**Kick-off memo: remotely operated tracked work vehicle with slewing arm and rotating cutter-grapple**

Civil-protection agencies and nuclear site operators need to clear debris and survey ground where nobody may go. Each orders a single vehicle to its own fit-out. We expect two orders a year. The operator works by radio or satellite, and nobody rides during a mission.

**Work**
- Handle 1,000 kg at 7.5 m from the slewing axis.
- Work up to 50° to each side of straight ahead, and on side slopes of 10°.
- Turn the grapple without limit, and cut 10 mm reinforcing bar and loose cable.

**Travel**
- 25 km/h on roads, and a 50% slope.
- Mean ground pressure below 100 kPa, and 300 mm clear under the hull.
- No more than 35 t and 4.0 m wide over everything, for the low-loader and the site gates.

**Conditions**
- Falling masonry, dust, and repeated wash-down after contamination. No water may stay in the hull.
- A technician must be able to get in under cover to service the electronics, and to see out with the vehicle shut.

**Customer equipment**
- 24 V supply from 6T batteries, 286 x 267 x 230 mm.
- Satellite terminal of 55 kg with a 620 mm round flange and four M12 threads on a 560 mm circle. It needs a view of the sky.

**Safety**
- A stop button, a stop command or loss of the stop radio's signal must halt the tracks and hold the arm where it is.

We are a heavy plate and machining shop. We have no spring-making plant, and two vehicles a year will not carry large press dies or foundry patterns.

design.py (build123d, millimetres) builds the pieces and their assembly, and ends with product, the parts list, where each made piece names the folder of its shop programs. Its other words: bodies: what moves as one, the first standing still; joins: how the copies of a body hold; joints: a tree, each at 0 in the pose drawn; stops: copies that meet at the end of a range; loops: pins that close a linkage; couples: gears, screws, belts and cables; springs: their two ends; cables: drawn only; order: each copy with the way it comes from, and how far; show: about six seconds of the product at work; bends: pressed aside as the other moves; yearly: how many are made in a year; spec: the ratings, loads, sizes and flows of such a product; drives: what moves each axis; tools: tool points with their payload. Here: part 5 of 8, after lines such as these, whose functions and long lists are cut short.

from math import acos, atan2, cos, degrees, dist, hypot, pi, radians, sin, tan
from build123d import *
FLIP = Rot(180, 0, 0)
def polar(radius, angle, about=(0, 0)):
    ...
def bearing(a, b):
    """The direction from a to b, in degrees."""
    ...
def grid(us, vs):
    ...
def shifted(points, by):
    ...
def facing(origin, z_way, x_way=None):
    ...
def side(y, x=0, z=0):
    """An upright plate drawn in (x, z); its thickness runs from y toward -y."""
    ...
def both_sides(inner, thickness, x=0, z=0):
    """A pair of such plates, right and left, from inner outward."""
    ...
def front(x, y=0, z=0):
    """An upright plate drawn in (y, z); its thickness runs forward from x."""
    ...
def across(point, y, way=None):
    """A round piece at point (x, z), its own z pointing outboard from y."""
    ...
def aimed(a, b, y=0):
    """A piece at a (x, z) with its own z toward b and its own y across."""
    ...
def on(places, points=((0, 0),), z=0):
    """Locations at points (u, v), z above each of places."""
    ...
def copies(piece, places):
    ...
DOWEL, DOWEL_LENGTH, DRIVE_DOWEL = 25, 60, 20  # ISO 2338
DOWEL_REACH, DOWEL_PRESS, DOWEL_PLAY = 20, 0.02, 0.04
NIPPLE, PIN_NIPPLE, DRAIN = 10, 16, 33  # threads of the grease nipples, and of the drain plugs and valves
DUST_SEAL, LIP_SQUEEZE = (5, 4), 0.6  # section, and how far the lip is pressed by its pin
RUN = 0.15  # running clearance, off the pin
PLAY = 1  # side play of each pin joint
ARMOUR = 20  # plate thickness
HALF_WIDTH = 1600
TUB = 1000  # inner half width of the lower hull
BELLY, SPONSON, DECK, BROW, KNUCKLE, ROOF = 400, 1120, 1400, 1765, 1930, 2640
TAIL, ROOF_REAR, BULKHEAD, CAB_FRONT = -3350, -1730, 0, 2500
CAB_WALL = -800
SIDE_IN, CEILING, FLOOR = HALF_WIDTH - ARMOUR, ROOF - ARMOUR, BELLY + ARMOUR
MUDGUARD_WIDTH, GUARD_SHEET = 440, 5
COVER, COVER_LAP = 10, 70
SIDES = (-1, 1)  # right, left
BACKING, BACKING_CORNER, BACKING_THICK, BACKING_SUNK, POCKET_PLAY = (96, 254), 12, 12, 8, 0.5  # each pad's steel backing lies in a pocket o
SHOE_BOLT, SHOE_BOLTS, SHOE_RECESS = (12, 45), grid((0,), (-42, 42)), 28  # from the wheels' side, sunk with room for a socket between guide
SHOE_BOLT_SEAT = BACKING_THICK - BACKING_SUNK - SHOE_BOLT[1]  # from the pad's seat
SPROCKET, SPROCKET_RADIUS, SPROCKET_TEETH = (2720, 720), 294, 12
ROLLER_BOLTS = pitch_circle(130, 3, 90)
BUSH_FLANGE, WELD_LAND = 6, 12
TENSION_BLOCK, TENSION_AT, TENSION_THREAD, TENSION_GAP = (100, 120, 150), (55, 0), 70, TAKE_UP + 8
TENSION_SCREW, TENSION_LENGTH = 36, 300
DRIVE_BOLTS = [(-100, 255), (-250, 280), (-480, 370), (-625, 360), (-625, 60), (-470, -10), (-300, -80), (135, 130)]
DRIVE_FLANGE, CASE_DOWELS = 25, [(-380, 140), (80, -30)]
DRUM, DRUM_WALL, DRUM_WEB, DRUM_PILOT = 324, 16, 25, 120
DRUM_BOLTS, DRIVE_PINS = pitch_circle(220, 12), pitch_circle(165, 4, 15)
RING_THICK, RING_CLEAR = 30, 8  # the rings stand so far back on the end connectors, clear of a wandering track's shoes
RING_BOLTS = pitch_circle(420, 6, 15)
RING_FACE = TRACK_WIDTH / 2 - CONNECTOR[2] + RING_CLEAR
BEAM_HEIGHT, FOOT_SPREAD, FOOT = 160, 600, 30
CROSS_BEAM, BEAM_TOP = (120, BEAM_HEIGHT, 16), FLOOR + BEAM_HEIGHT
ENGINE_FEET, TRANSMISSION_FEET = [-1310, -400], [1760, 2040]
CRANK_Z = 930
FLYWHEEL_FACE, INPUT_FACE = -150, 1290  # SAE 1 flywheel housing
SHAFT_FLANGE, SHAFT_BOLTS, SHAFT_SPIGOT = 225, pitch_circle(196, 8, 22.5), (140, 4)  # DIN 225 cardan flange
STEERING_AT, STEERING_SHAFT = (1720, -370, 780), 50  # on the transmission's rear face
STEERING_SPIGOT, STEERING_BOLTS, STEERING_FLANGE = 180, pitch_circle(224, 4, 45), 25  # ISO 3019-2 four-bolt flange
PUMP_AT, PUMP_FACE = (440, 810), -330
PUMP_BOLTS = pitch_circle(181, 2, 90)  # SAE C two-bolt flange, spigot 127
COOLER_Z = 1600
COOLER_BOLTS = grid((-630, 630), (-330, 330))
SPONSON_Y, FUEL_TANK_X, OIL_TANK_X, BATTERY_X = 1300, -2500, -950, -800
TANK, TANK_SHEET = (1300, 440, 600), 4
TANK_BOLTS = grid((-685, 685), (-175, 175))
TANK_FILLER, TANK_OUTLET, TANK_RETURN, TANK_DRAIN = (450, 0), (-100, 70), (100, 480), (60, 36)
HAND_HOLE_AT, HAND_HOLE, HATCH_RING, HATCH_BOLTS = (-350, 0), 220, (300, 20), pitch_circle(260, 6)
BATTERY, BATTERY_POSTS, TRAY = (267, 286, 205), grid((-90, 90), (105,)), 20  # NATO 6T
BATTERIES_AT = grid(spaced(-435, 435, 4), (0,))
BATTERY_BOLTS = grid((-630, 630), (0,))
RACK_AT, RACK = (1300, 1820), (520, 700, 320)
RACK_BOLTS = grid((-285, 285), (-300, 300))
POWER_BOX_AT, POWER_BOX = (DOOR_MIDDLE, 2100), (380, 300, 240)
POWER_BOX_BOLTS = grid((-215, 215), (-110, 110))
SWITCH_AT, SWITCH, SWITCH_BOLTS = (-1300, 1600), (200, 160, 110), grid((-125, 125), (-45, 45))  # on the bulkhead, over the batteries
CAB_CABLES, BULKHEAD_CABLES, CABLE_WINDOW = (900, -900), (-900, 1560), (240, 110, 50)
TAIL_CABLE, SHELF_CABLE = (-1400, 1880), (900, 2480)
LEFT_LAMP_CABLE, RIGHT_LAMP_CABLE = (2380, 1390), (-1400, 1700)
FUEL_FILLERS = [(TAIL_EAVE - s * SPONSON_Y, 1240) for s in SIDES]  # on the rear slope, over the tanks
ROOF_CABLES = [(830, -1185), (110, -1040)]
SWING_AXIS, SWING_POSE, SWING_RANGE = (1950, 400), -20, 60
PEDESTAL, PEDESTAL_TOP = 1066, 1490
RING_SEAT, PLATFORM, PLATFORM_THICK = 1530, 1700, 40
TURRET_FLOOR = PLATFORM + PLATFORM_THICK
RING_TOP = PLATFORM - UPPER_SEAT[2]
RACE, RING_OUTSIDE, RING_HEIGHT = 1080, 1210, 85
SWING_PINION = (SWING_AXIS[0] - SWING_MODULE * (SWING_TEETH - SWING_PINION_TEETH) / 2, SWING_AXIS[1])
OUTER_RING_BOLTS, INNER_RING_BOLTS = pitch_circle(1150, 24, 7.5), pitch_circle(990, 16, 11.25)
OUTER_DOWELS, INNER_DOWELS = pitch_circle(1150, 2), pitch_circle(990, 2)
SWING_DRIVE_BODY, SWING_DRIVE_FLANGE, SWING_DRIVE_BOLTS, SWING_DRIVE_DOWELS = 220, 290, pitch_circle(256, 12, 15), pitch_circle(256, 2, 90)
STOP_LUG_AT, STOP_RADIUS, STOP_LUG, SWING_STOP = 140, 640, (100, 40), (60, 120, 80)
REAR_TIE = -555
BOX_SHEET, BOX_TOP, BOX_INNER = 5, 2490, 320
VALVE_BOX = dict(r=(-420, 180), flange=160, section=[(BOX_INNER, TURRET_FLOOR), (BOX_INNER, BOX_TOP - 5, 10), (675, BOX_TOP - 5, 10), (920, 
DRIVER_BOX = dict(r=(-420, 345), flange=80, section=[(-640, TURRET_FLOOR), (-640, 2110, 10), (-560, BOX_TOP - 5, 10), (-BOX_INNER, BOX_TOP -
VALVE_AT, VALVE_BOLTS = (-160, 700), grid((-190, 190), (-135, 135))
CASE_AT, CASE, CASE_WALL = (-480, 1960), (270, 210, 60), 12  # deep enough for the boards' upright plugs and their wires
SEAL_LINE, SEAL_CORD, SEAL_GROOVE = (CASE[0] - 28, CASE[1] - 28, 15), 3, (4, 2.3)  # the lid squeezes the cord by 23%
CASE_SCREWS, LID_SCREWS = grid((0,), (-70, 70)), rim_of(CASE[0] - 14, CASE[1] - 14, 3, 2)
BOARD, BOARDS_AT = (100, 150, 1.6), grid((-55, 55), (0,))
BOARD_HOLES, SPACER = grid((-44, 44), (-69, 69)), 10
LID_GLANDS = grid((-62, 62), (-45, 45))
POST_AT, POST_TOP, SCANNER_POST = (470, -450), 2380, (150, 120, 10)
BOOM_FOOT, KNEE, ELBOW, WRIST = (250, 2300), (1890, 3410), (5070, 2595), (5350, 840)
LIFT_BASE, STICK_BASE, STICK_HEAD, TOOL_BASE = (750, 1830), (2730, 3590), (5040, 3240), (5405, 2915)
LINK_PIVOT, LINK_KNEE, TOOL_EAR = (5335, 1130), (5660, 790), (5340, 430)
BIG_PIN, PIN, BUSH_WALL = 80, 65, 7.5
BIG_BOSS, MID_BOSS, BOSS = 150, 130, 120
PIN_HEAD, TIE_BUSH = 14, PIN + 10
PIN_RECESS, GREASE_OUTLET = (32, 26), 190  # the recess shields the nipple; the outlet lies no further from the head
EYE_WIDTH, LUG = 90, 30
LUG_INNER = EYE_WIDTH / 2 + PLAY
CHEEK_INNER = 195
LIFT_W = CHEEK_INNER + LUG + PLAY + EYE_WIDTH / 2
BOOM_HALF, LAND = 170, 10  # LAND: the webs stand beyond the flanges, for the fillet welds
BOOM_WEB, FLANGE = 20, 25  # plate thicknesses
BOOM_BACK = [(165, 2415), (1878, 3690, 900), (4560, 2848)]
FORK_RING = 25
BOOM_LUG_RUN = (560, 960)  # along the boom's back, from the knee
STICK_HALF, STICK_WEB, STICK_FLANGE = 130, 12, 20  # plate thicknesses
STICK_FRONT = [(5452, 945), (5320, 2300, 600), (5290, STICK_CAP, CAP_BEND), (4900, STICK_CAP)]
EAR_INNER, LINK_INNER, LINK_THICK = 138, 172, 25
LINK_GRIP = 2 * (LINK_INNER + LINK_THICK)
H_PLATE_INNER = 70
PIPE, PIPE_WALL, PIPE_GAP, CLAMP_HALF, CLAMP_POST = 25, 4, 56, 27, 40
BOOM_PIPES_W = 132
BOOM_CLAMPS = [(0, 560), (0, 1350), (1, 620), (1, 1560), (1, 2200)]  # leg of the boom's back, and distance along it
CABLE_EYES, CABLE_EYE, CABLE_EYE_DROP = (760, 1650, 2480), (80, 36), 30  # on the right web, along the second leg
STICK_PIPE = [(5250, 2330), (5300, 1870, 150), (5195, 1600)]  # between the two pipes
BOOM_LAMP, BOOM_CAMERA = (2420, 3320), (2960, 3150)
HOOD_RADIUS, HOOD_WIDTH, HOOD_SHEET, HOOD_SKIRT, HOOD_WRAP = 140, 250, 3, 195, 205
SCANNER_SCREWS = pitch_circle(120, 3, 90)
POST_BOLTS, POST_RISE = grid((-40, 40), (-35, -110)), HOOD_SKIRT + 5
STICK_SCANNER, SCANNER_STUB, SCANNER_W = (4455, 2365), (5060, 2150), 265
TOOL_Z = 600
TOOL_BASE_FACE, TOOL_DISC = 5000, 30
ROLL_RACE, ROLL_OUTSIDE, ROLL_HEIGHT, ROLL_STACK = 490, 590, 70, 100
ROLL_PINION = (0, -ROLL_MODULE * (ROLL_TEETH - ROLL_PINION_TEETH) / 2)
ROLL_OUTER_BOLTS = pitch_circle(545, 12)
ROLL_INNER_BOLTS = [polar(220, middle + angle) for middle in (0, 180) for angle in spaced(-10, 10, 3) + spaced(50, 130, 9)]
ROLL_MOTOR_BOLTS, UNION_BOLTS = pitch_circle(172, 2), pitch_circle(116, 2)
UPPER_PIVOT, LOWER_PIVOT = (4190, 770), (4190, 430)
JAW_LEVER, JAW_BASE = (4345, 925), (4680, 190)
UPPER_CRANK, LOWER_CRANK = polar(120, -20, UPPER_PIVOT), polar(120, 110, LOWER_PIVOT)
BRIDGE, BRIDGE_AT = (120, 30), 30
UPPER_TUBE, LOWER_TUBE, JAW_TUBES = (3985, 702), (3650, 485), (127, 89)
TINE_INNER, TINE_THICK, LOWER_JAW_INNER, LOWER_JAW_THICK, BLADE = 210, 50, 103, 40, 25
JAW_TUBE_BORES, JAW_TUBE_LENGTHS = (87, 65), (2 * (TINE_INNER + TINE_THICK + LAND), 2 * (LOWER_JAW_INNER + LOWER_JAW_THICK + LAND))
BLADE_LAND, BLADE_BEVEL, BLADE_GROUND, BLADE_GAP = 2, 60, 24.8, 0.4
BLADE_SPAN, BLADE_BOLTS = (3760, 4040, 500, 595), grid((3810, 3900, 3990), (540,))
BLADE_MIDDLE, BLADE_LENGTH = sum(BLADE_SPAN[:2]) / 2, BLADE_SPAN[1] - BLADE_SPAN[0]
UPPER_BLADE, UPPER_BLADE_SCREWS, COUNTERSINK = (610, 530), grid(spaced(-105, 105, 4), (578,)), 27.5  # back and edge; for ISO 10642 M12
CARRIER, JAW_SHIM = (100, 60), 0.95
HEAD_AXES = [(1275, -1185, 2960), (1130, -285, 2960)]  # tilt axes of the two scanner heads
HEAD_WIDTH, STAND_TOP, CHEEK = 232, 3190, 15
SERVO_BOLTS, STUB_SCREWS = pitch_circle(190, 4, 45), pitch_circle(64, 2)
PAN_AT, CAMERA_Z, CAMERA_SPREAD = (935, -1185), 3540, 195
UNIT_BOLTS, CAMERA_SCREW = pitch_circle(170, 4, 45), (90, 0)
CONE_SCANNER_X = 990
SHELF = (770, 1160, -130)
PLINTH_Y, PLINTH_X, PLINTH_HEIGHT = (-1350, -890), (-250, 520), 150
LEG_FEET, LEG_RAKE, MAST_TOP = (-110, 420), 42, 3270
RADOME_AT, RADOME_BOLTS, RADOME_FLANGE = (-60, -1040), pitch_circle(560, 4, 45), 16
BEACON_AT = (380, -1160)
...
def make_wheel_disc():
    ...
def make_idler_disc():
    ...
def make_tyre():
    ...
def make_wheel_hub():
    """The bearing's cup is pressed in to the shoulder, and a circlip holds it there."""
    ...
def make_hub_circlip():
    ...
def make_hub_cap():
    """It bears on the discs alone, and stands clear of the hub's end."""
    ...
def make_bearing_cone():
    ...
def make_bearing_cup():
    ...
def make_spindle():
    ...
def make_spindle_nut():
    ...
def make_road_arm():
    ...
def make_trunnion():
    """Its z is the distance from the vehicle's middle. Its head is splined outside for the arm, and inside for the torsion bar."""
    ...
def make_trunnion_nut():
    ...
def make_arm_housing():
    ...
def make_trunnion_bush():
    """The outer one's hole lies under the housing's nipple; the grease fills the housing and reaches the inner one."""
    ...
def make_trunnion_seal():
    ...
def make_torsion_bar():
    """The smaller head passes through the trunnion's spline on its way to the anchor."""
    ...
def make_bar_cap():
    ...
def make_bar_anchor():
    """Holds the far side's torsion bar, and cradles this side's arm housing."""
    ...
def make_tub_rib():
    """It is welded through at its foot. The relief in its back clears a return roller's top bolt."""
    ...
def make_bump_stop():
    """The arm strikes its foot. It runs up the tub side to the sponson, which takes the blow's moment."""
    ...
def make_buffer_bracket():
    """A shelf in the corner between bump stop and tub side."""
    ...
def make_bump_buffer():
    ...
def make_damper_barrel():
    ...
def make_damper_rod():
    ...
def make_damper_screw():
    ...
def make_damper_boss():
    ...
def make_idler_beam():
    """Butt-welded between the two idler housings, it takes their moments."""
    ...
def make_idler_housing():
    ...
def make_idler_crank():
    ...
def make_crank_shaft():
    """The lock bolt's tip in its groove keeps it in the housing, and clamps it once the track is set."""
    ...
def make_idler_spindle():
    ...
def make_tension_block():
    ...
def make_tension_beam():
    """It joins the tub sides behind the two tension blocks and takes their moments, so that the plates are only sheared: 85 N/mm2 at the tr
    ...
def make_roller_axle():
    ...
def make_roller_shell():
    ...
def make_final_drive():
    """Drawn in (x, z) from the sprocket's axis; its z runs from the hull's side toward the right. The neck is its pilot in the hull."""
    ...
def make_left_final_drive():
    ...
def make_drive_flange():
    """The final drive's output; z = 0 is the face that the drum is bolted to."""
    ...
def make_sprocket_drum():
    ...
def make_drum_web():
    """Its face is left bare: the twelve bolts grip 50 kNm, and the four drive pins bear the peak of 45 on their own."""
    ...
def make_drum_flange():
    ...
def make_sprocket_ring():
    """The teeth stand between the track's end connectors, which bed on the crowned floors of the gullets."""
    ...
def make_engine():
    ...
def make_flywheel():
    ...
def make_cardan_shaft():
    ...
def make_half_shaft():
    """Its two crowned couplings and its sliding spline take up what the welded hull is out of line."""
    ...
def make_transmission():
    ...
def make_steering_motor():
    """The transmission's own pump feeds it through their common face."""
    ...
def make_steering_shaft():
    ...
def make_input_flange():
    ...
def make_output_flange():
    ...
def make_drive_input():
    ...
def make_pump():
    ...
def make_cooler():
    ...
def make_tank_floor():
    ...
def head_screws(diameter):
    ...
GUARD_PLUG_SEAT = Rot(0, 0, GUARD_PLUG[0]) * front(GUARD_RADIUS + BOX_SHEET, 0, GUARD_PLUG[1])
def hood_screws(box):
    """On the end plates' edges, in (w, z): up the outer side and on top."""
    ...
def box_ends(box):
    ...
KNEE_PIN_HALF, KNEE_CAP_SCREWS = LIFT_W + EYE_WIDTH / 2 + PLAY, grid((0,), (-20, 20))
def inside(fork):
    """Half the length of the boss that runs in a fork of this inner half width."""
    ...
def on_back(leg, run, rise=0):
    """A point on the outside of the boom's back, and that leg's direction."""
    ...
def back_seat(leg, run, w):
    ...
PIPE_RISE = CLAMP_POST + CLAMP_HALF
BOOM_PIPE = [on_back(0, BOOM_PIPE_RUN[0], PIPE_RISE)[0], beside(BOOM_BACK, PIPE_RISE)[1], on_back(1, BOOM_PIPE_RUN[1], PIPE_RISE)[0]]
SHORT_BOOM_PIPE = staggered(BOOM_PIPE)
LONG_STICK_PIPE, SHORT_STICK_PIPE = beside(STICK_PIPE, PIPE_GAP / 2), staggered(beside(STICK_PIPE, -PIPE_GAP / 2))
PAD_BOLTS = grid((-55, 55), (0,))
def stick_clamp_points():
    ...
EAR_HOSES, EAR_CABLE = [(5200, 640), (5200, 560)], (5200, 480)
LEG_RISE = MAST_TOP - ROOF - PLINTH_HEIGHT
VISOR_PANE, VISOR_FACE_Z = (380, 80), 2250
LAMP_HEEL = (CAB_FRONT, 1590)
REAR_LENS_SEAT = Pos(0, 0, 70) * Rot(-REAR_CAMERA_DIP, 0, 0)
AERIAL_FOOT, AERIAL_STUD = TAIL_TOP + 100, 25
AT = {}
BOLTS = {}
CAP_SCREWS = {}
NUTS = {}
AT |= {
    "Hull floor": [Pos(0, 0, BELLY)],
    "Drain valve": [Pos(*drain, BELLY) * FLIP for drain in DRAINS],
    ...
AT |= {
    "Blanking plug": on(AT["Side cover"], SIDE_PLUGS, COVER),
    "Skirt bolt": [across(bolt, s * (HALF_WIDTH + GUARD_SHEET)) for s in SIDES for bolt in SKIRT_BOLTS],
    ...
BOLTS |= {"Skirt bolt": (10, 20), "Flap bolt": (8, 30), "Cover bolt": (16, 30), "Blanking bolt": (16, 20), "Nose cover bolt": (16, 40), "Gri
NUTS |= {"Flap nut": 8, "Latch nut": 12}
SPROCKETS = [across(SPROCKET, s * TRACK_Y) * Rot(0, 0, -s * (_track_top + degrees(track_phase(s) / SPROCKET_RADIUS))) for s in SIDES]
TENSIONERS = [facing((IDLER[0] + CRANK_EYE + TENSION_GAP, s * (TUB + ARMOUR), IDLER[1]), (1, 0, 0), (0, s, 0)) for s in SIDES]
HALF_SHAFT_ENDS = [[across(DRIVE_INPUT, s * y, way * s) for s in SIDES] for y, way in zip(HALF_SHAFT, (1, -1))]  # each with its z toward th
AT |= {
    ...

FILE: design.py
    "Drive bolt": [across(bolt, s * (TUB + ARMOUR + DRIVE_FLANGE)) for s in SIDES for bolt in shifted(DRIVE_BOLTS, SPROCKET)],
    "Drive flange": SPROCKETS,
    "Drive input": [end * FLIP for end in HALF_SHAFT_ENDS[1]],
    "Half shaft": HALF_SHAFT_ENDS[0],
    "Output flange": [end * FLIP for end in HALF_SHAFT_ENDS[0]],
    "Output bolt": on(HALF_SHAFT_ENDS[0], SHAFT_BOLTS, 16),
    "Half shaft bolt": on(HALF_SHAFT_ENDS[1], SHAFT_BOLTS, 16),
    "Sprocket drum": on(SPROCKETS, z=-RING_FACE - 10),
    "Drum web": SPROCKETS,
    "Drum bolt": on(SPROCKETS, DRUM_BOLTS, DRUM_WEB),
    "Drum flange": [sprocket * Pos(0, 0, z) for sprocket in SPROCKETS for z in (-RING_FACE, RING_FACE - DRUM_WEB)],
    "Sprocket ring": [sprocket * Pos(0, 0, z) for sprocket in SPROCKETS for z in (-RING_FACE - RING_THICK, RING_FACE)],
    "Ring bolt": [sprocket * Pos(*bolt, way * (RING_FACE + RING_THICK)) * Rot(90 - 90 * way, 0, 0) for sprocket in SPROCKETS for way in (-1, 1) for bolt in RING_BOLTS],
}
AT |= {
    "Pad backing": on(AT["Track pad"], z=-BACKING_SUNK),
    "Shoe bolt": [bolt * FLIP for bolt in on(AT["Track pad"], SHOE_BOLTS, SHOE_BOLT_SEAT)],
    "Roller shell": AT["Roller axle"],
    "Roller bolt": on(AT["Roller axle"], ROLLER_BOLTS, 20),
    "Tension screw": on(TENSIONERS, [TENSION_AT], TENSION_LENGTH - TENSION_GAP),
    "Tension nut": on(TENSIONERS, [TENSION_AT], TENSION_BLOCK[2]),
}
BOLTS |= {"Wheel bolt": (16, 60), "Bar cap screw": (8, 20), "Roller bolt": (16, 40), "Drive bolt": (20, 45), "Drum bolt": (24, 60), "Ring bolt": (20, 55),
          "Crank lock bolt": (24, 45), "Output bolt": (16, 40), "Half shaft bolt": (16, 40), "Shoe bolt": SHOE_BOLT}

# Power pack, tanks and electrics
SHELF_Z = SPONSON + ARMOUR
TANKS = [Pos(x, s * SPONSON_Y, SHELF_Z) for x, s in ((FUEL_TANK_X, -1), (FUEL_TANK_X, 1), (OIL_TANK_X, 1))]
TANK_END, BATTERY_SEAT = TANK[0] / 2 - 10, Pos(BATTERY_X, -SPONSON_Y, SHELF_Z)
PORT_FACES = [tank * front(TANK_END, 0, 6) for tank in TANKS]
HAND_HOLES, SWITCH_SEAT = on(TANKS, [HAND_HOLE_AT], 6 + TANK[2]), front(BULKHEAD, *SWITCH_AT) * FLIP
RACK_SEAT, POWER_BOX_SEAT = (side(CAB_WALL - ARMOUR, *at) for at in (RACK_AT, POWER_BOX_AT))
AT |= {
    "Engine": [Pos()],
    "Flywheel": [front(FLYWHEEL_FACE, 0, CRANK_Z)],
    "Cardan shaft": [front(FLYWHEEL_FACE, 0, CRANK_Z)],
    "Flywheel bolt": on([front(FLYWHEEL_FACE, 0, CRANK_Z)], SHAFT_BOLTS, 16),
    "Input bolt": on([front(INPUT_FACE, 0, CRANK_Z) * FLIP], SHAFT_BOLTS, 16),
    "Input flange": [front(INPUT_FACE, 0, CRANK_Z)],
    "Transmission": [Pos()],
    "Steering motor": [front(*STEERING_AT) * FLIP],
    "Steering shaft": [front(*STEERING_AT) * FLIP],
    "Steering bolt": on([front(*STEERING_AT) * FLIP], STEERING_BOLTS, STEERING_FLANGE),
    "Foot bolt": on([Pos()], grid(ENGINE_FEET + TRANSMISSION_FEET, (-FOOT_SPREAD, FOOT_SPREAD)), BEAM_TOP + FOOT),
    "Pump": [front(PUMP_FACE, *PUMP_AT) * FLIP],
    "Pump bolt": on([front(PUMP_FACE, *PUMP_AT) * FLIP], PUMP_BOLTS, 20),
    "Cooler": [front(TAIL + ARMOUR, 0, COOLER_Z)],
    "Cooler bolt": on([front(TAIL + ARMOUR, 0, COOLER_Z)], COOLER_BOLTS, 10),
    "Tank floor": TANKS,
    "Tank shell": [tank * front(0, 0, 6) for tank in TANKS],
    "Tank side": [tank * side(TANK_SHEET - TANK[1] / 2, 0, 6) for tank in TANKS],
    "Tank end": [tank * front(-TANK_END, 0, 6) for tank in TANKS],
    "Tank port end": [tank * front(TANK_END - TANK_SHEET, 0, 6) for tank in TANKS],
    "Tank outlet": on(PORT_FACES, [TANK_OUTLET]),
    "Tank socket": on(PORT_FACES, [TANK_RETURN]),
    "Outlet reducer": on(PORT_FACES[:2], [TANK_OUTLET], 30),
    "Port reducer": on(PORT_FACES, [TANK_RETURN], 30),
    "Drain boss": on(PORT_FACES, [TANK_DRAIN]),
    "Drain plug": on(PORT_FACES, [TANK_DRAIN], ARMOUR),
    "Hatch ring": HAND_HOLES,
    "Tank hatch": on(HAND_HOLES[:2], z=HATCH_RING[1]),
    "Return filter": on(HAND_HOLES[2:], z=HATCH_RING[1]),
    "Hatch bolt": on(HAND_HOLES, HATCH_BOLTS, HATCH_RING[1] + COVER),
    "Filler stub": on(TANKS[:2], [TANK_FILLER], 6 + TANK[2]) + [filler * FLIP for filler in on(AT["Rear slope"], FUEL_FILLERS)],
    "Filler cap": on(AT["Rear slope"], FUEL_FILLERS, ARMOUR) + on(TANKS[2:], [TANK_FILLER], 6 + TANK[2]),
    "Tank bolt": on(TANKS, TANK_BOLTS, 6),
    "Battery tray": [BATTERY_SEAT],
    "Battery": on([BATTERY_SEAT], BATTERIES_AT),
    "Battery strap": [BATTERY_SEAT * side(0, 0, TRAY)],
    "Strap bolt": on([BATTERY_SEAT], BATTERY_BOLTS, TRAY + 5),
    "Battery switch": [SWITCH_SEAT],
    "Switch bolt": on([SWITCH_SEAT], SWITCH_BOLTS, 8),
    "Control rack": [RACK_SEAT],
    "Power box": [POWER_BOX_SEAT],
    "Rack bolt": on([RACK_SEAT], RACK_BOLTS, 8) + on([POWER_BOX_SEAT], POWER_BOX_BOLTS, 8),
}
BOLTS |= {"Flywheel bolt": (16, 45), "Input bolt": (16, 40), "Foot bolt": (16, 50), "Pump bolt": (16, 45), "Steering bolt": (16, 50), "Cooler bolt": (16, 30), "Tank bolt": (12, 25), "Strap bolt": (12, 20), "Rack bolt": (12, 25),
          "Hatch bolt": (10, 25), "Switch bolt": (12, 25)}

# Turret, arm and tool, in the arm's plane
ARM = Pos(*SWING_AXIS) * Rot(0, 0, SWING_POSE)


def in_arm(table):
    return {name: [ARM * place for place in places] for name, places in table.items()}


def bushed(point, half):
    return [across(point, s * half) for s in SIDES]


def centred(point, length):
    return [side(length / 2, *point)]


def pipe_ends(path, w):
    return [aimed(end, polar(1, bearing(path[1], end), end), w) for end in path[::2]]


def blade_places(w, way):
    """Right and left, with their own z outward (1) or inward (-1)."""
    return [facing((BLADE_MIDDLE, s * w, 0), (0, way * s, 0), (-way * s, 0, 0)) for s in SIDES]


ROLL_AXIS = facing((TOOL_BASE_FACE - TOOL_DISC, 0, TOOL_Z), (-1, 0, 0), (0, -1, 0))
TOOL_BACK = front(TOOL_BASE_FACE, 0, TOOL_Z)
CASE_SEAT = front(box_ends(DRIVER_BOX)[0] + ARMOUR, *CASE_AT)
BOARD_SEATS = on([CASE_SEAT], BOARDS_AT, CASE_WALL + SPACER)
HOOD_SEATS = [side(-SCANNER_W, *STICK_SCANNER), side(POST_AT[1] + SCANNER_POST[1] / 2 + COVER, POST_AT[0], POST_TOP + POST_RISE)]
BOOM_POSTS = [back_seat(*clamp, s * BOOM_PIPES_W) for clamp in BOOM_CLAMPS for s in SIDES]
STICK_POSTS = [across(point, s * STICK_HALF) * Rot(0, 0, -s * bearing(*STICK_PIPE[:2])) for s in SIDES for point in stick_clamp_points()]
BOOM_SEATS, STICK_SEATS = on(BOOM_POSTS, z=CLAMP_POST), on(STICK_POSTS, z=CLAMP_POST)
PIPES = {  # each with its path, and how far it lies from the arm's middle
    "Boom pipe": (BOOM_PIPE, BOOM_PIPES_W + PIPE_GAP / 2),
    "Short boom pipe": (SHORT_BOOM_PIPE, BOOM_PIPES_W - PIPE_GAP / 2),
    "Stick pipe": (LONG_STICK_PIPE, STICK_HALF + PIPE_RISE),
    "Short stick pipe": (SHORT_STICK_PIPE, STICK_HALF + PIPE_RISE),
}
BLADE_FACE = LOWER_JAW_INNER - BLADE_GROUND
BOOM_PADS = [side(-BOOM_HALF, *point) * Rot(0, 0, -20) for point in (BOOM_LAMP, BOOM_CAMERA)]
_h_middle = [(a + b) / 2 for a, b in zip(TOOL_EAR, LINK_KNEE)]
_duct = polar(560, bearing(STICK_FRONT[1], STICK_FRONT[0]), STICK_FRONT[1])
AT |= {
    "Pedestal": [Pos(*SWING_AXIS, DECK)],
    "Ring seat": [Pos(*SWING_AXIS, PEDESTAL_TOP)],
    "Ring dowel": on([Pos(*SWING_AXIS)], OUTER_DOWELS, RING_SEAT + DOWEL_REACH - DOWEL_LENGTH) + on([ARM], INNER_DOWELS, RING_TOP - DOWEL_REACH),
    "Swing stop": [Pos(*SWING_AXIS, DECK) * Rot(0, 0, STOP_LUG_AT + s * SWING_RANGE) * Pos(STOP_RADIUS, s * (STOP_LUG[0] + SWING_STOP[1]) / 2) for s in SIDES],
    "Slewing outer ring": [Pos(*SWING_AXIS, RING_SEAT)],
    "Slewing inner ring": [Pos(*SWING_AXIS, RING_SEAT)],
    "Outer ring bolt": on([Pos(*SWING_AXIS, RING_SEAT)], OUTER_RING_BOLTS, RING_HEIGHT),
    "Swing drive": [Pos(*SWING_PINION, DECK)],
    "Drive dowel": [across(dowel, s * TUB) for s in SIDES for dowel in shifted(CASE_DOWELS, SPROCKET)] + on([Pos(*SWING_PINION, DECK - ARMOUR)], SWING_DRIVE_DOWELS),
    "Swing pinion": [Pos(*SWING_PINION, RING_SEAT + 10)],
    "Swing drive bolt": on([Pos(*SWING_PINION, DECK)], SWING_DRIVE_BOLTS, 25),
}
AT |= in_arm({
    "Platform": [Pos(0, 0, PLATFORM)],
    "Platform seat": [Pos(0, 0, PLATFORM) * FLIP],
    "Inner ring bolt": on([Pos()], INNER_RING_BOLTS, TURRET_FLOOR),
    "Ring guard": [Pos(0, 0, PEDESTAL_TOP)],
    "Guard plug": [Pos(0, 0, PEDESTAL_TOP) * GUARD_PLUG_SEAT],
    "Stop lug": [Rot(0, 0, STOP_LUG_AT) * front(STOP_RADIUS - STOP_LUG[1] / 2)],
    "Turret cheek": both_sides(CHEEK_INNER, LUG),
    "Cheek tie": [front(420)],
    "Rear tie": [front(REAR_TIE)],
    "Lift lug": both_sides(LIFT_W + LUG_INNER, LUG),
    "Valve box end": [front(r) for r in box_ends(VALVE_BOX)],
    "Driver box back": [front(box_ends(DRIVER_BOX)[0])],
    "Driver box front": [front(box_ends(DRIVER_BOX)[1])],
    "Driver box wall": [side(-BOX_INNER)],
    "Valve hood": [front(0)],
    "Hood lip": [front(VALVE_BOX["r"][1] - BOX_SHEET)],
    "Driver hood": [front(0)],
    "Hood bolt": [front(r + ARMOUR / 2) * screw * Pos(0, 0, BOX_SHEET) for box in (VALVE_BOX, DRIVER_BOX) for r in box_ends(box) for screw in hood_screws(box)],
    "Main valve": [Pos(*VALVE_AT, TURRET_FLOOR)],
    "Valve bolt": on([Pos(*VALVE_AT, TURRET_FLOOR)], VALVE_BOLTS, 20),
    "Driver case": [CASE_SEAT],
    "Sealing washer": on([CASE_SEAT], CASE_SCREWS, CASE_WALL),
    "Case screw": on([CASE_SEAT], CASE_SCREWS, CASE_WALL + 1),
    "Lid seal": on([CASE_SEAT], z=CASE[2] - SEAL_GROOVE[1] + SEAL_CORD / 2),
    "Board spacer": on(BOARD_SEATS, BOARD_HOLES, -SPACER),
    "Valve driver board": BOARD_SEATS,
    "Board screw": on(BOARD_SEATS, BOARD_HOLES, BOARD[2]),
    "Case lid": on([CASE_SEAT], z=CASE[2]),
    "Cable grommet": on([CASE_SEAT], LID_GLANDS, CASE[2] + 4),
    "Lid screw": on([CASE_SEAT], LID_SCREWS, CASE[2] + 4),
    "Scanner post": [Pos(*POST_AT, (TURRET_FLOOR + POST_TOP) / 2)],
    "Stick scanner bracket": HOOD_SEATS[:1],
    "Post scanner bracket": HOOD_SEATS[1:],
    "Scanner hood": on(HOOD_SEATS, z=COVER),
    "Hood end": on(HOOD_SEATS, z=COVER + HOOD_WIDTH - 2 * HOOD_SHEET),
    "Range scanner": on(HOOD_SEATS, z=COVER),
    "Scanner screw": [screw * FLIP for screw in on(HOOD_SEATS, SCANNER_SCREWS)],
    "Post bolt": [bolt * FLIP for bolt in on(HOOD_SEATS[1:], shifted(POST_BOLTS, (0, -POST_RISE)))],
    "Scanner stub": [across(SCANNER_STUB, -STICK_HALF)],
    # Boom
    "Boom web": both_sides(BOOM_HALF - BOOM_WEB, BOOM_WEB),
    "Boom back": [side(0)],
    "Boom belly": [side(0)],
    "Boom baffle": [aimed((1130, 2925), (1230, 2993)) * Rot(0, 0, 90), aimed((3250, 3085), (3350, 3059)) * Rot(0, 0, 90)],
    "Lug bearer": [aimed(on_back(1, run)[0], BOOM_BACK[2]) for run in (BOOM_LUG_RUN[0] + ARMOUR, BOOM_LUG_RUN[1] - 2 * ARMOUR)],
    "Boom end": [front(4520, 0, 2757)],
    "Foot boss": [side(0, *BOOM_FOOT)],
    "Knee boss": [side(0, *KNEE)],
    "Boom fork": both_sides(BOOM_HALF, LUG),
    "Fork ring": both_sides(BOOM_HALF + LUG, FORK_RING, *ELBOW),
    "Boom lug": both_sides(LUG_INNER, LUG),
    "Boom pad": BOOM_PADS,
    "Work lamp": on(BOOM_PADS[:1], z=ARMOUR),
    "Boom camera": on(BOOM_PADS[1:], z=ARMOUR),
    "Pad bolt": on(BOOM_PADS, PAD_BOLTS, ARMOUR + 8),
    "Clamp post": BOOM_POSTS + STICK_POSTS,
    **{name: [side(s * w) for s in SIDES] for name, (_, w) in PIPES.items()},
    "Hose end": [end for path, w in PIPES.values() for s in SIDES for end in pipe_ends(path, s * w)],

    "Cable eye": [side(-BOOM_HALF, *point) * Rot(0, 0, way) for point, way in (on_back(1, run, -CABLE_EYE_DROP) for run in CABLE_EYES)],
    "Clamp half": BOOM_SEATS + STICK_SEATS + [seat * Pos(0, 0, 2 * CLAMP_HALF) * FLIP for seat in BOOM_SEATS + STICK_SEATS],
    "Clamp bolt": on(BOOM_SEATS + STICK_SEATS, z=2 * CLAMP_HALF),
    "Boom bush": bushed(BOOM_FOOT, inside(CHEEK_INNER)) + bushed(ELBOW, inside(BOOM_HALF)) + bushed(LINK_KNEE, inside(LINK_INNER)),
    "Boom pin": [across(BOOM_FOOT, CHEEK_INNER + LUG), across(ELBOW, -CHEEK_INNER - LUG)],
    "Knee pin": [side(0, *KNEE)],
    "Knee cap": bushed(KNEE, KNEE_PIN_HALF),
    "Knee cap bolt": on(bushed(KNEE, KNEE_PIN_HALF), KNEE_CAP_SCREWS, 12),
    "Knee lock bolt": [Pos(KNEE[0], -BOOM_HALF - 32, KNEE[1] + (BIG_PIN - RUN) / 2 + 45)],
    # Stick and linkage
    "Stick web": both_sides(STICK_HALF - STICK_WEB, STICK_WEB),
    "Stick front": [side(0)],
    "Stick back": [side(0)],
    "Stick lug": both_sides(LUG_INNER, LUG),
    "Elbow boss": [side(0, *ELBOW)],
    "Stick duct": [aimed(_duct, STICK_FRONT[1]) * Rot(0, 0, -90)],
    "Wrist boss": [side(0, *point) for point in (WRIST, TOOL_EAR)],
    "Pivot boss": [side(0, *point) for point in (LINK_PIVOT, UPPER_PIVOT, LOWER_PIVOT)],
    "Link boss": [side(s * (inside(LINK_INNER) + LUG_INNER) / 2, *LINK_KNEE) for s in SIDES],
    "Pin bush": [bush for point, fork in ((WRIST, EAR_INNER), (LINK_PIVOT, LINK_INNER), (TOOL_EAR, EAR_INNER), (UPPER_PIVOT, LINK_INNER), (LOWER_PIVOT, LINK_INNER))
                 for bush in bushed(point, inside(fork))],
    "Side link": both_sides(LINK_INNER, LINK_THICK),
    "H link plate": both_sides(H_PLATE_INNER, LINK_THICK),
    "H link web": [aimed(_h_middle, LINK_KNEE) * front(-ARMOUR / 2)],
    "Eye pin": [across(LIFT_BASE, s * (LIFT_W + LUG_INNER + LUG)) for s in SIDES] + [across(point, -LUG_INNER - LUG) for point in (STICK_BASE, TOOL_BASE, JAW_LEVER, UPPER_CRANK)],
    "Head pin": [across(STICK_HEAD, -STICK_HALF)],
    "Tool pin": [across(point, -EAR_INNER - LUG) for point in (WRIST, TOOL_EAR)],
    "Link pin": [across(point, -LINK_INNER - LINK_THICK) for point in (LINK_PIVOT, UPPER_PIVOT, LOWER_PIVOT, JAW_BASE)],
    "Knuckle pin": [across(LINK_KNEE, -LINK_INNER - LINK_THICK)],
    "Crank pin": [across(LOWER_CRANK, -LOWER_JAW_INNER - LOWER_JAW_THICK)],
    # Cylinders
    "Lift barrel": [aimed(LIFT_BASE, KNEE, s * LIFT_W) for s in SIDES],
    "Lift rod": [aimed(LIFT_BASE, KNEE, s * LIFT_W) * Pos(0, 0, dist(LIFT_BASE, KNEE)) for s in SIDES],
    "Stick barrel": [aimed(STICK_BASE, STICK_HEAD)],
    "Stick rod": [aimed(STICK_BASE, STICK_HEAD) * Pos(0, 0, dist(STICK_BASE, STICK_HEAD))],
    "Tool barrel": [aimed(TOOL_BASE, LINK_KNEE)],
    "Tool rod": [aimed(TOOL_BASE, LINK_KNEE) * Pos(0, 0, dist(TOOL_BASE, LINK_KNEE))],
    "Jaw barrel": [aimed(JAW_BASE, JAW_LEVER)],
    "Jaw rod": [aimed(JAW_BASE, JAW_LEVER) * Pos(0, 0, dist(JAW_BASE, JAW_LEVER))],
    # Cutter-grapple
    "Tool ear": both_sides(EAR_INNER, LUG),
    "Ear union": [across(point, s * (EAR_INNER + LUG)) for s in SIDES for point in EAR_HOSES],
    "Union nut": [across(point, s * EAR_INNER, -s) for s in SIDES for point in EAR_HOSES],
    "Tool disc": on([TOOL_BACK], z=-TOOL_DISC),
    "Tool drum": on([ROLL_AXIS], z=-20),
    "Roll outer ring": [ROLL_AXIS],
    "Roll inner ring": [ROLL_AXIS],
    "Roll outer bolt": on([ROLL_AXIS], ROLL_OUTER_BOLTS, ROLL_HEIGHT),
    "Roll motor": on([TOOL_BACK], [ROLL_PINION]),
    "Roll pinion": [ROLL_AXIS * Pos(*ROLL_PINION, 10) * Rot(0, 0, -90)],
    "Roll motor bolt": on([TOOL_BACK], shifted(ROLL_MOTOR_BOLTS, ROLL_PINION), 16),
    "Union bolt": on([TOOL_BACK], UNION_BOLTS, 14),
    "Union stem": [TOOL_BACK],
    "Union sleeve": [TOOL_BACK],
    "Rotor plate": on([ROLL_AXIS], z=ROLL_STACK),
    "Roll inner bolt": on([ROLL_AXIS], ROLL_INNER_BOLTS, ROLL_STACK + TOOL_DISC),
    "Frame plate": both_sides(LINK_INNER, LINK_THICK),
    "Frame tie": centred((4440, 250), 2 * LINK_INNER),
    "Spacer boss": [side(s * (LINK_INNER + LUG_INNER) / 2, *JAW_BASE) for s in SIDES],
    "Frame bridge": [aimed(JAW_BASE, JAW_LEVER) * front(x, 0, BRIDGE_AT) for x in (-MID_BOSS / 2 - BRIDGE[1], MID_BOSS / 2)],
    "Jaw lever": both_sides(LUG_INNER, LUG),
    "Upper jaw tube": centred(UPPER_TUBE, JAW_TUBE_LENGTHS[0]),
    "Upper tube cap": bushed(UPPER_TUBE, JAW_TUBE_LENGTHS[0] / 2),
    "Tine": both_sides(TINE_INNER, TINE_THICK),
    "Lower jaw plate": both_sides(LOWER_JAW_INNER, LOWER_JAW_THICK),
    "Lower jaw tube": centred(LOWER_TUBE, JAW_TUBE_LENGTHS[1]),
    "Lower tube cap": bushed(LOWER_TUBE, JAW_TUBE_LENGTHS[1] / 2),
    "Blade": blade_places(BLADE_FACE, 1),
    "Blade seat": blade_places(LOWER_JAW_INNER - ARMOUR, 1),
    "Upper blade": blade_places(BLADE_FACE - BLADE_GAP, -1),
    "Blade shim": blade_places(CARRIER[0] / 2, 1),
    "Blade carrier": [front(BLADE_MIDDLE, 0, UPPER_BLADE[0] - CARRIER[1] / 2)],
    "Jaw shim": [shim for pivot in (UPPER_PIVOT, LOWER_PIVOT) for shim in bushed(pivot, LINK_INNER - JAW_SHIM)],
    "Blade bolt": [across(point, s * (LOWER_JAW_INNER + LOWER_JAW_THICK)) for s in SIDES for point in BLADE_BOLTS],
    "Jaw tie rod": [side(EYE_WIDTH / 2)],
    "Tie rod bush": [side(0, *point) for point in (UPPER_CRANK, LOWER_CRANK)],
    "Jaw crank": both_sides(LUG_INNER, LUG),
})
PIN_SIZES = {"Boom pin": BIG_PIN, "Knuckle pin": BIG_PIN, "Eye pin": PIN, "Head pin": PIN, "Tool pin": PIN, "Link pin": PIN, "Crank pin": PIN}
AT["Pin cap"] = [pin * Pos(0, 0, -LINK_GRIP) * FLIP for pin in AT["Link pin"]]
AT["Knuckle cap"] = [pin * Pos(0, 0, -LINK_GRIP) * FLIP for pin in AT["Knuckle pin"]]
AT["Pin cap bolt"] = on(AT["Pin cap"] + AT["Knuckle cap"], z=10)
AT["Pin cap screw"] = on(AT["Pin cap"], head_screws(PIN), 10) + on(AT["Knuckle cap"], head_screws(BIG_PIN), 10)
AT["Pin screw"] = [screw for name, size in PIN_SIZES.items() for screw in on(AT[name], head_screws(size), PIN_HEAD)]
AT["Pin nipple"] = [nipple for name in PIN_SIZES for nipple in on(AT[name], z=PIN_HEAD - PIN_RECESS[1])]
AT["Boom seal"] = on(AT["Boom bush"], z=BUSH_FLANGE - DUST_SEAL[1])
AT["Pin seal"] = on(AT["Pin bush"], z=BUSH_FLANGE - DUST_SEAL[1]) + [bush * turn * Pos(0, 0, EYE_WIDTH / 2 - DUST_SEAL[1]) for bush in AT["Tie rod bush"] for turn in (Pos(), FLIP)]
AT["Upper blade screw"] = [screw * FLIP for screw in on(AT["Upper blade"], UPPER_BLADE_SCREWS, COUNTERSINK / 2 - 1.12 * 12)]
BOLTS |= {"Outer ring bolt": (20, 120), "Swing drive bolt": (16, 45), "Inner ring bolt": (20, 100), "Hood bolt": (10, 20), "Valve bolt": (12, 45), "Scanner screw": (8, 20), "Post bolt": (10, 20), "Pad bolt": (10, 25),
          "Clamp bolt": (8, 65), "Knee cap bolt": (12, 30), "Knee lock bolt": (16, 45), "Roll motor bolt": (16, 40), "Union bolt": (12, 40), "Blade bolt": (16, 60), "Pin cap bolt": (16, 30), "Pin cap screw": (10, 25), "Pin screw": (10, 25)}
CAP_SCREWS |= {"Case screw": (8, 25), "Board screw": (3, 6), "Lid screw": (4, 12), "Roll outer bolt": (16, 95), "Roll inner bolt": (16, 60)}
BLADE_SCREW = (12, 50)

# Sensors, lamps and aerials
HEADS = [side(y, x, z) for x, y, z in HEAD_AXES]
CHEEK_GAP = HEAD_WIDTH / 2 + PLAY
TABLE_TOP = STAND_TOP + CHEEK
CAMERAS = [facing((PAN_AT[0], PAN_AT[1] + s * CAMERA_SPREAD, CAMERA_Z), (1, 0, 0), (0, -s, 0)) for s in SIDES]
LAMP_BACKS = [front(LAMP_FRONT - LAMP_SIZE[2] + GUARD_SHEET, y, z) for y, z in zip(LAMP_Y, LAMP_Z)]
TAIL_SEAT = front(TAIL, *TAIL_CAMERA)
REAR_SEAT = front(TAIL, *REAR_CAMERA) * FLIP
AT |= {
    "Roof cheek": [HEADS[0] * Pos(0, 0, z) for z in (CHEEK_GAP, -CHEEK_GAP - CHEEK)],
    "Shelf cheek": [HEADS[1] * Pos(0, 0, z) for z in (CHEEK_GAP, -CHEEK_GAP - CHEEK)],
    "Camera table": [Pos(*HEAD_AXES[0][:2], STAND_TOP)],
    "Scanner table": [Pos(*HEAD_AXES[1][:2], STAND_TOP)],
    "Sensor shelf": [Pos(0, 0, CEILING)],
    "Shelf gusset": [front((SHELF[0] + SHELF[1]) / 2 + 40)],
    "Scanner head": HEADS,
    "Tilt servo": on(HEADS, z=CHEEK_GAP + CHEEK),
    "Tilt shaft": on(HEADS, z=CHEEK_GAP + CHEEK),
    "Stub axle": [head * Pos(0, 0, -CHEEK_GAP - CHEEK) * FLIP for head in HEADS],
    "Pan base": [Pos(*PAN_AT, TABLE_TOP)],
    "Cone scanner": [Pos(CONE_SCANNER_X, HEAD_AXES[1][1], TABLE_TOP)],
    "Pan housing": [Pos(*PAN_AT, CAMERA_Z)],
    "Camera shaft": [side(PAN_AT[1], PAN_AT[0], CAMERA_Z)],
    "Camera": CAMERAS,
    "Camera lens": on(CAMERAS, z=205),
    "Camera screw": on(CAMERAS, [CAMERA_SCREW], 40),
    "Mast plinth": [front(sum(PLINTH_X) / 2, y, ROOF + PLINTH_HEIGHT / 2) for y in PLINTH_Y],
    "Mast leg": [Pos(x - LEG_RISE / 2 * tan(radians(LEG_RAKE)), y, MAST_TOP - LEG_RISE / 2) * Rot(0, -LEG_RAKE, 0) for x in LEG_FEET for y in PLINTH_Y],
    "Mast table": [Pos(0, 0, MAST_TOP)],
    "Radome": [Pos(*RADOME_AT, MAST_TOP + CHEEK)],
    "Radome bolt": on([Pos(*RADOME_AT, MAST_TOP) * FLIP], RADOME_BOLTS),
    "Beacon": [Pos(*BEACON_AT, ROOF)],
    "Periscope": PERISCOPES,
    "Periscope glass": [place * pane for place in PERISCOPES for pane in (facing((0, 47, 57.5), (0, 1, 0)), facing((0, 8 - PERISCOPE_SHANK[1] / 2, 42.5 - PERISCOPE_SHANK[2]), (0, -1, 0)))],
    "Periscope bolt": on(PERISCOPES, PERISCOPE_BOLTS, 8),
    "Visor cheek": [side(VISOR_Y + y) for y in (COVER - VISOR_WIDTH / 2, VISOR_WIDTH / 2)],
    "Visor roof": [Pos(0, VISOR_Y, VISOR_Z[1] - COVER)],
    "Visor boss": [side(VISOR_Y - VISOR_WIDTH / 2, *VISOR_BOSS)],
    "Visor face": [side(VISOR_Y)],
    "Visor pad": [front(VISOR_FRONT - 10, VISOR_Y, VISOR_PAD_Z)],
    "Visor glass": [front(VISOR_FRONT - 37, VISOR_Y, VISOR_FACE_Z)],
    "Lamp shelf": [side(y, LAMP_FRONT, z) for y, z in zip(LAMP_Y, LAMP_Z)],
    "Lamp guard": [front(LAMP_FRONT - LAMP_SIZE[2], y, z) for y, z in zip(LAMP_Y, LAMP_Z)],
    "Lamp gusset": [side(LAMP_Y[0] + y) for y in (20 - LAMP_SIZE[0] / 2, LAMP_SIZE[0] / 2 - 15)],
    "Lamp apron": [Pos(LAMP_HEEL[0], LAMP_Y[0], LAMP_HEEL[1]) * Rot(0, -bearing(LAMP_HEEL, (LAMP_FRONT - 5, LAMP_Z[0] - 25)), 0) * Pos(5.5, 0)],
    "Lamp stand": [side(LAMP_Y[1] + y) for y in (-150, 160)],
    "Headlamp": [back * Pos(-s * HEADLAMP[0], HEADLAMP[1]) for s, back in zip(SIDES, LAMP_BACKS)],
    "Indicator": [back * Pos(-s * INDICATOR[0], INDICATOR[1]) for s, back in zip(SIDES, LAMP_BACKS)],
    "Marker lamp": [Pos(LAMP_FRONT, LAMP_Y[1], LAMP_Z[1]) * Pos(*MARKER_LAMP)],
    "Tail bracket": [front(TAIL - COVER)],
    "Tail camera": [TAIL_SEAT],
    "Tail lens": [TAIL_SEAT * Pos(0, 70, 132)],
    "Tail camera screw": [screw * FLIP for screw in on([TAIL_SEAT], SCANNER_SCREWS, -COVER)],
    "Rear camera": [REAR_SEAT],
    "Rear lens": [REAR_SEAT * REAR_LENS_SEAT * Pos(0, 0, -8)],
    "Rear camera bolt": on([REAR_SEAT], PAD_BOLTS, 8),
    "Aerial bracket": [side(y) for _, y in AERIALS],
    "Whip aerial": [Pos(*AERIALS[0], AERIAL_FOOT)],
    "Short aerial": [Pos(*AERIALS[1], AERIAL_FOOT)],
    "Stop button": [front(TAIL, *STOP_BUTTON) * FLIP, across(SIDE_STOP_BUTTON, HALF_WIDTH)],
}
AT |= {
    "Lamp nut": [place * Pos(0, 0, -GUARD_SHEET) * FLIP for place in AT["Headlamp"] + AT["Indicator"]] + on(AT["Marker lamp"], z=GUARD_SHEET),
    "Aerial nut": [Pos(*at, AERIAL_FOOT - 8) * FLIP for at in AERIALS],
    "Hull grommet": [front(CAB_FRONT - ARMOUR, *RIGHT_LAMP_CABLE) * FLIP, Pos(*LEFT_LAMP_CABLE, DECK), front(TAIL, *TAIL_CABLE) * FLIP, *on(AT["Rear slope"], AERIAL_CABLES, ARMOUR), front(TAIL, *REAR_CABLE) * FLIP],
    "Wide grommet": [across(SHELF_CABLE, CAB_WALL, 1), *on([Pos()], ROOF_CABLES, ROOF)],
    "Window grommet": [Pos(*CAB_CABLES, DECK), front(BULKHEAD + ARMOUR, *BULKHEAD_CABLES) * Rot(0, 0, 90)],
    "Servo screw": on(AT["Tilt servo"], SERVO_BOLTS, 10) + on(AT["Stub axle"], STUB_SCREWS, 10) + on(AT["Pan base"] + AT["Cone scanner"], UNIT_BOLTS, 10),
}
BOLTS |= {"Radome bolt": (12, 30), "Periscope bolt": (10, 25), "Tail camera screw": (8, 20), "Rear camera bolt": (10, 25)}
CAP_SCREWS |= {"Servo screw": (8, 25), "Camera screw": (8, 20)}
NUTS |= {"Lamp nut": 12, "Aerial nut": 16}

if __name__ == "__main__":
    assembly = Compound(children=[
        *copies(make_hull_floor(), AT["Hull floor"]),  # Hull floor
        *copies(make_drain_valve(), AT["Drain valve"]),  # Drain valve
        *copies(make_right_tub_side(), AT["Right tub side"]),  # Right tub side
        *copies(make_left_tub_side(), AT["Left tub side"]),  # Left tub side
        *copies(make_turret_frame(), AT["Turret frame"]),  # Turret frame
        *copies(make_right_girder(), AT["Right girder"]),  # Right girder
        *copies(make_left_girder(), AT["Left girder"]),  # Left girder
        *copies(make_nose_plate(), AT["Nose plate"]),  # Nose plate
        *copies(make_tail_plate(), AT["Tail plate"]),  # Tail plate
        *copies(make_bulkhead(), AT["Bulkhead"]),  # Bulkhead
        *copies(make_cross_beam(), AT["Cross beam"]),  # Cross beam
        *copies(make_left_sponson(), AT["Left sponson"]),  # Left sponson
        *copies(make_right_sponson(), AT["Right sponson"]),  # Right sponson
        *copies(make_sponson_front(), AT["Sponson front"]),  # Sponson front
        *copies(make_right_side(), AT["Right side"]),  # Right side
        *copies(make_left_side(), AT["Left side"]),  # Left side
        *copies(make_right_upper_side(), AT["Right upper side"]),  # Right upper side
        *copies(make_left_upper_side(), AT["Left upper side"]),  # Left upper side
        *copies(make_deck(), AT["Deck"]),  # Deck
        *copies(make_cab_wall(), AT["Cab wall"]),  # Cab wall
        *copies(make_cab_front(), AT["Cab front"]),  # Cab front
        *copies(make_glacis(), AT["Glacis"]),  # Glacis
        *copies(make_cab_corner(), AT["Cab corner"]),  # Cab corner
        *copies(make_rear_slope(), AT["Rear slope"]),  # Rear slope
        *copies(make_roof(), AT["Roof"]),  # Roof
        *copies(make_step_bar(), AT["Step bar"]),  # Step bar
        *copies(make_tow_eye(), AT["Tow eye"]),  # Tow eye
        *copies(make_nose_box(), AT["Nose box"]),  # Nose box
        *copies(make_nose_box_end(), AT["Nose box end"]),  # Nose box end
        *copies(make_recess_frame(), AT["Recess frame"]),  # Recess frame
        *copies(make_recess_back(), AT["Recess back"]),  # Recess back
        *copies(make_recess_door(), AT["Recess door"]),  # Recess door
        *copies(make_nose_cover(), AT["Nose cover"]),  # Nose cover
        *copies(make_tail_cover(), AT["Tail cover"]),  # Tail cover
        *copies(make_side_cover(), AT["Side cover"]),  # Side cover
        *copies(make_plain_side_cover(), AT["Plain side cover"]),  # Plain side cover
        *copies(make_port_ring(), AT["Port ring"]),  # Port ring
        *copies(make_side_boss(), AT["Side boss"]),  # Side boss
        *copies(make_upper_cover(), AT["Upper cover"]),  # Upper cover
        *copies(make_engine_cover(), AT["Engine cover"]),  # Engine cover
        *copies(make_deck_cover(), AT["Deck cover"]),  # Deck cover
        *copies(make_exhaust_grille(), AT["Exhaust grille"]),  # Exhaust grille
        *copies(make_exhaust_cowl(), AT["Exhaust cowl"]),  # Exhaust cowl
        *copies(make_exhaust_stub(), AT["Exhaust stub"]),  # Exhaust stub
        *copies(make_exhaust_clamp(), AT["Exhaust clamp"]),  # Exhaust clamp
        *copies(make_heat_shield(), AT["Heat shield"]),  # Heat shield
        *copies(make_cab_door(), AT["Cab door"]),  # Cab door
        *copies(make_door_seal(), AT["Door seal"]),  # Door seal
        *copies(make_drip_rail(), AT["Drip rail"]),  # Drip rail
        *copies(make_door_hinge(), AT["Door hinge"]),  # Door hinge
        *copies(make_hinge_leaf(), AT["Hinge leaf"]),  # Hinge leaf
        *copies(make_hinge_packer(), AT["Hinge packer"]),  # Hinge packer
        *copies(make_door_latch(), AT["Door latch"]),  # Door latch
        *copies(make_latch_handle(), AT["Latch handle"]),  # Latch handle
        *copies(make_latch_cam(), AT["Latch cam"]),  # Latch cam
        *copies(make_nut(NUTS["Latch nut"]), AT["Latch nut"]),  # Latch nut
        *copies(make_bolt(*BOLTS["Blanking bolt"]), AT["Blanking bolt"]),  # Blanking bolt
        *copies(make_grab_rail(), AT["Grab rail"]),  # Grab rail
        *copies(make_horn_guard(), AT["Horn guard"]),  # Horn guard
        *copies(make_dozer_boss(), AT["Dozer boss"]),  # Dozer boss
        *copies(make_mudguard(), AT["Mudguard"]),  # Mudguard
        *copies(make_mud_flap(), AT["Mud flap"]),  # Mud flap
        *copies(make_rear_skirt(), AT["Rear skirt"]),  # Rear skirt
        *copies(make_blanking_plug(), AT["Blanking plug"]),  # Blanking plug
        *copies(make_bolt(*BOLTS["Skirt bolt"]), AT["Skirt bolt"]),  # Skirt bolt
        *copies(make_flap_strip(), AT["Flap strip"]),  # Flap strip
        *copies(make_bolt(*BOLTS["Flap bolt"]), AT["Flap bolt"]),  # Flap bolt
        *copies(make_nut(NUTS["Flap nut"]), AT["Flap nut"]),  # Flap nut
        *copies(make_bolt(*BOLTS["Cover bolt"]), AT["Cover bolt"]),  # Cover bolt
        *copies(make_bolt(*BOLTS["Nose cover bolt"]), AT["Nose cover bolt"]),  # Nose cover bolt
        *copies(make_bolt(*BOLTS["Grille bolt"]), AT["Grille bolt"]),  # Grille bolt
        *copies(make_right_track(), AT["Right track"]),  # Right track
        *copies(make_left_track(), AT["Left track"]),  # Left track
        *copies(make_track_pad(), AT["Track pad"]),  # Track pad
        *copies(make_arm_housing(), AT["Arm housing"]),  # Arm housing
        *copies(make_trunnion_bush(), AT["Trunnion bush"]),  # Trunnion bush
        *copies(make_trunnion_seal(), AT["Trunnion seal"]),  # Trunnion seal
        *copies(make_trunnion(), AT["Trunnion"]),  # Trunnion
        *copies(make_trunnion_nut(), AT["Trunnion nut"]),  # Trunnion nut
        *copies(make_road_arm(), AT["Road arm"]),  # Road arm
        *copies(make_torsion_bar(), AT["Torsion bar"]),  # Torsion bar
        *copies(make_bar_cap(), AT["Bar cap"]),  # Bar cap
        *copies(make_bolt(*BOLTS["Bar cap screw"]), AT["Bar cap screw"]),  # Bar cap screw
        *copies(make_bar_anchor(), AT["Bar anchor"]),  # Bar anchor
        *copies(make_tub_rib(), AT["Tub rib"]),  # Tub rib
        *copies(make_bump_stop(), AT["Bump stop"]),  # Bump stop
        *copies(make_buffer_bracket(), AT["Buffer bracket"]),  # Buffer bracket
        *copies(make_bump_buffer(), AT["Bump buffer"]),  # Bump buffer
        *copies(make_damper_boss(), AT["Damper boss"]),  # Damper boss
        *copies(make_damper_barrel(), AT["Damper barrel"]),  # Damper barrel
        *copies(make_damper_rod(), AT["Damper rod"]),  # Damper rod
        *copies(make_damper_screw(), AT["Damper screw"]),  # Damper screw
        *copies(make_idler_beam(), AT["Idler beam"]),  # Idler beam
        *copies(make_idler_housing(), AT["Idler housing"]),  # Idler housing
        *copies(make_crank_shaft(), AT["Crank shaft"]),  # Crank shaft
        *copies(make_bolt(*BOLTS["Crank lock bolt"]), AT["Crank lock bolt"]),  # Crank lock bolt
        *copies(make_idler_crank(), AT["Idler crank"]),  # Idler crank
        *copies(make_idler_spindle(), AT["Idler spindle"]),  # Idler spindle
        *copies(make_grease_nipple(NIPPLE), AT["Housing nipple"]),  # Housing nipple
        *copies(make_tension_block(), AT["Tension block"]),  # Tension block

        *copies(make_tension_beam(), AT["Tension beam"]),  # Tension beam
        *copies(make_spindle(), AT["Spindle"]),  # Spindle
        *copies(make_spindle_nut(), AT["Spindle nut"]),  # Spindle nut
        *copies(make_bearing_cone(), AT["Bearing cone"]),  # Bearing cone
        *copies(make_bearing_cup(), AT["Bearing cup"]),  # Bearing cup
        *copies(make_wheel_hub(), AT["Wheel hub"]),  # Wheel hub
        *copies(make_hub_circlip(), AT["Hub circlip"]),  # Hub circlip
        *copies(make_hub_cap(), AT["Hub cap"]),  # Hub cap
        *copies(make_bolt(*BOLTS["Wheel bolt"]), AT["Wheel bolt"]),  # Wheel bolt
        *copies(make_wheel_disc(), AT["Wheel disc"]),  # Wheel disc
        *copies(make_tyre(), AT["Tyre"]),  # Tyre
        *copies(make_idler_disc(), AT["Idler disc"]),  # Idler disc
        *copies(make_roller_axle(), AT["Roller axle"]),  # Roller axle
        *copies(make_final_drive(), AT["Final drive"]),  # Final drive
        *copies(make_left_final_drive(), AT["Left final drive"]),  # Left final drive
        *copies(make_bolt(*BOLTS["Drive bolt"]), AT["Drive bolt"]),  # Drive bolt
        *copies(make_drive_flange(), AT["Drive flange"]),  # Drive flange
        *copies(make_drive_input(), AT["Drive input"]),  # Drive input
        *copies(make_half_shaft(), AT["Half shaft"]),  # Half shaft
        *copies(make_output_flange(), AT["Output flange"]),  # Output flange
        *copies(make_bolt(*BOLTS["Output bolt"]), AT["Output bolt"]),  # Output bolt
        *copies(make_bolt(*BOLTS["Half shaft bolt"]), AT["Half shaft bolt"]),  # Half shaft bolt
        *copies(make_sprocket_drum(), AT["Sprocket drum"]),  # Sprocket drum
        *copies(make_drum_web(), AT["Drum web"]),  # Drum web
        *copies(make_bolt(*BOLTS["Drum bolt"]), AT["Drum bolt"]),  # Drum bolt
        *copies(make_drum_flange(), AT["Drum flange"]),  # Drum flange
        *copies(make_sprocket_ring(), AT["Sprocket ring"]),  # Sprocket ring
        *copies(make_bolt(*BOLTS["Ring bolt"]), AT["Ring bolt"]),  # Ring bolt
        *copies(make_pad_backing(), AT["Pad backing"]),  # Pad backing
        *copies(make_bolt(*BOLTS["Shoe bolt"]), AT["Shoe bolt"]),  # Shoe bolt
        *copies(make_roller_shell(), AT["Roller shell"]),  # Roller shell
        *copies(make_bolt(*BOLTS["Roller bolt"]), AT["Roller bolt"]),  # Roller bolt
        *copies(make_bolt(TENSION_SCREW, TENSION_LENGTH), AT["Tension screw"]),  # Tension screw
        *copies(make_nut(TENSION_SCREW), AT["Tension nut"]),  # Tension nut
        *copies(make_engine(), AT["Engine"]),  # Engine
        *copies(make_flywheel(), AT["Flywheel"]),  # Flywheel
        *copies(make_cardan_shaft(), AT["Cardan shaft"]),  # Cardan shaft
        *copies(make_bolt(*BOLTS["Flywheel bolt"]), AT["Flywheel bolt"]),  # Flywheel bolt
        *copies(make_bolt(*BOLTS["Input bolt"]), AT["Input bolt"]),  # Input bolt
        *copies(make_input_flange(), AT["Input flange"]),  # Input flange
        *copies(make_transmission(), AT["Transmission"]),  # Transmission
        *copies(make_steering_motor(), AT["Steering motor"]),  # Steering motor
        *copies(make_steering_shaft(), AT["Steering shaft"]),  # Steering shaft
        *copies(make_bolt(*BOLTS["Foot bolt"]), AT["Foot bolt"]),  # Foot bolt
        *copies(make_pump(), AT["Pump"]),  # Pump
        *copies(make_bolt(*BOLTS["Pump bolt"]), AT["Pump bolt"]),  # Pump bolt
        *copies(make_bolt(*BOLTS["Steering bolt"]), AT["Steering bolt"]),  # Steering bolt
        *copies(make_cooler(), AT["Cooler"]),  # Cooler
        *copies(make_bolt(*BOLTS["Cooler bolt"]), AT["Cooler bolt"]),  # Cooler bolt
        *copies(make_tank_floor(), AT["Tank floor"]),  # Tank floor
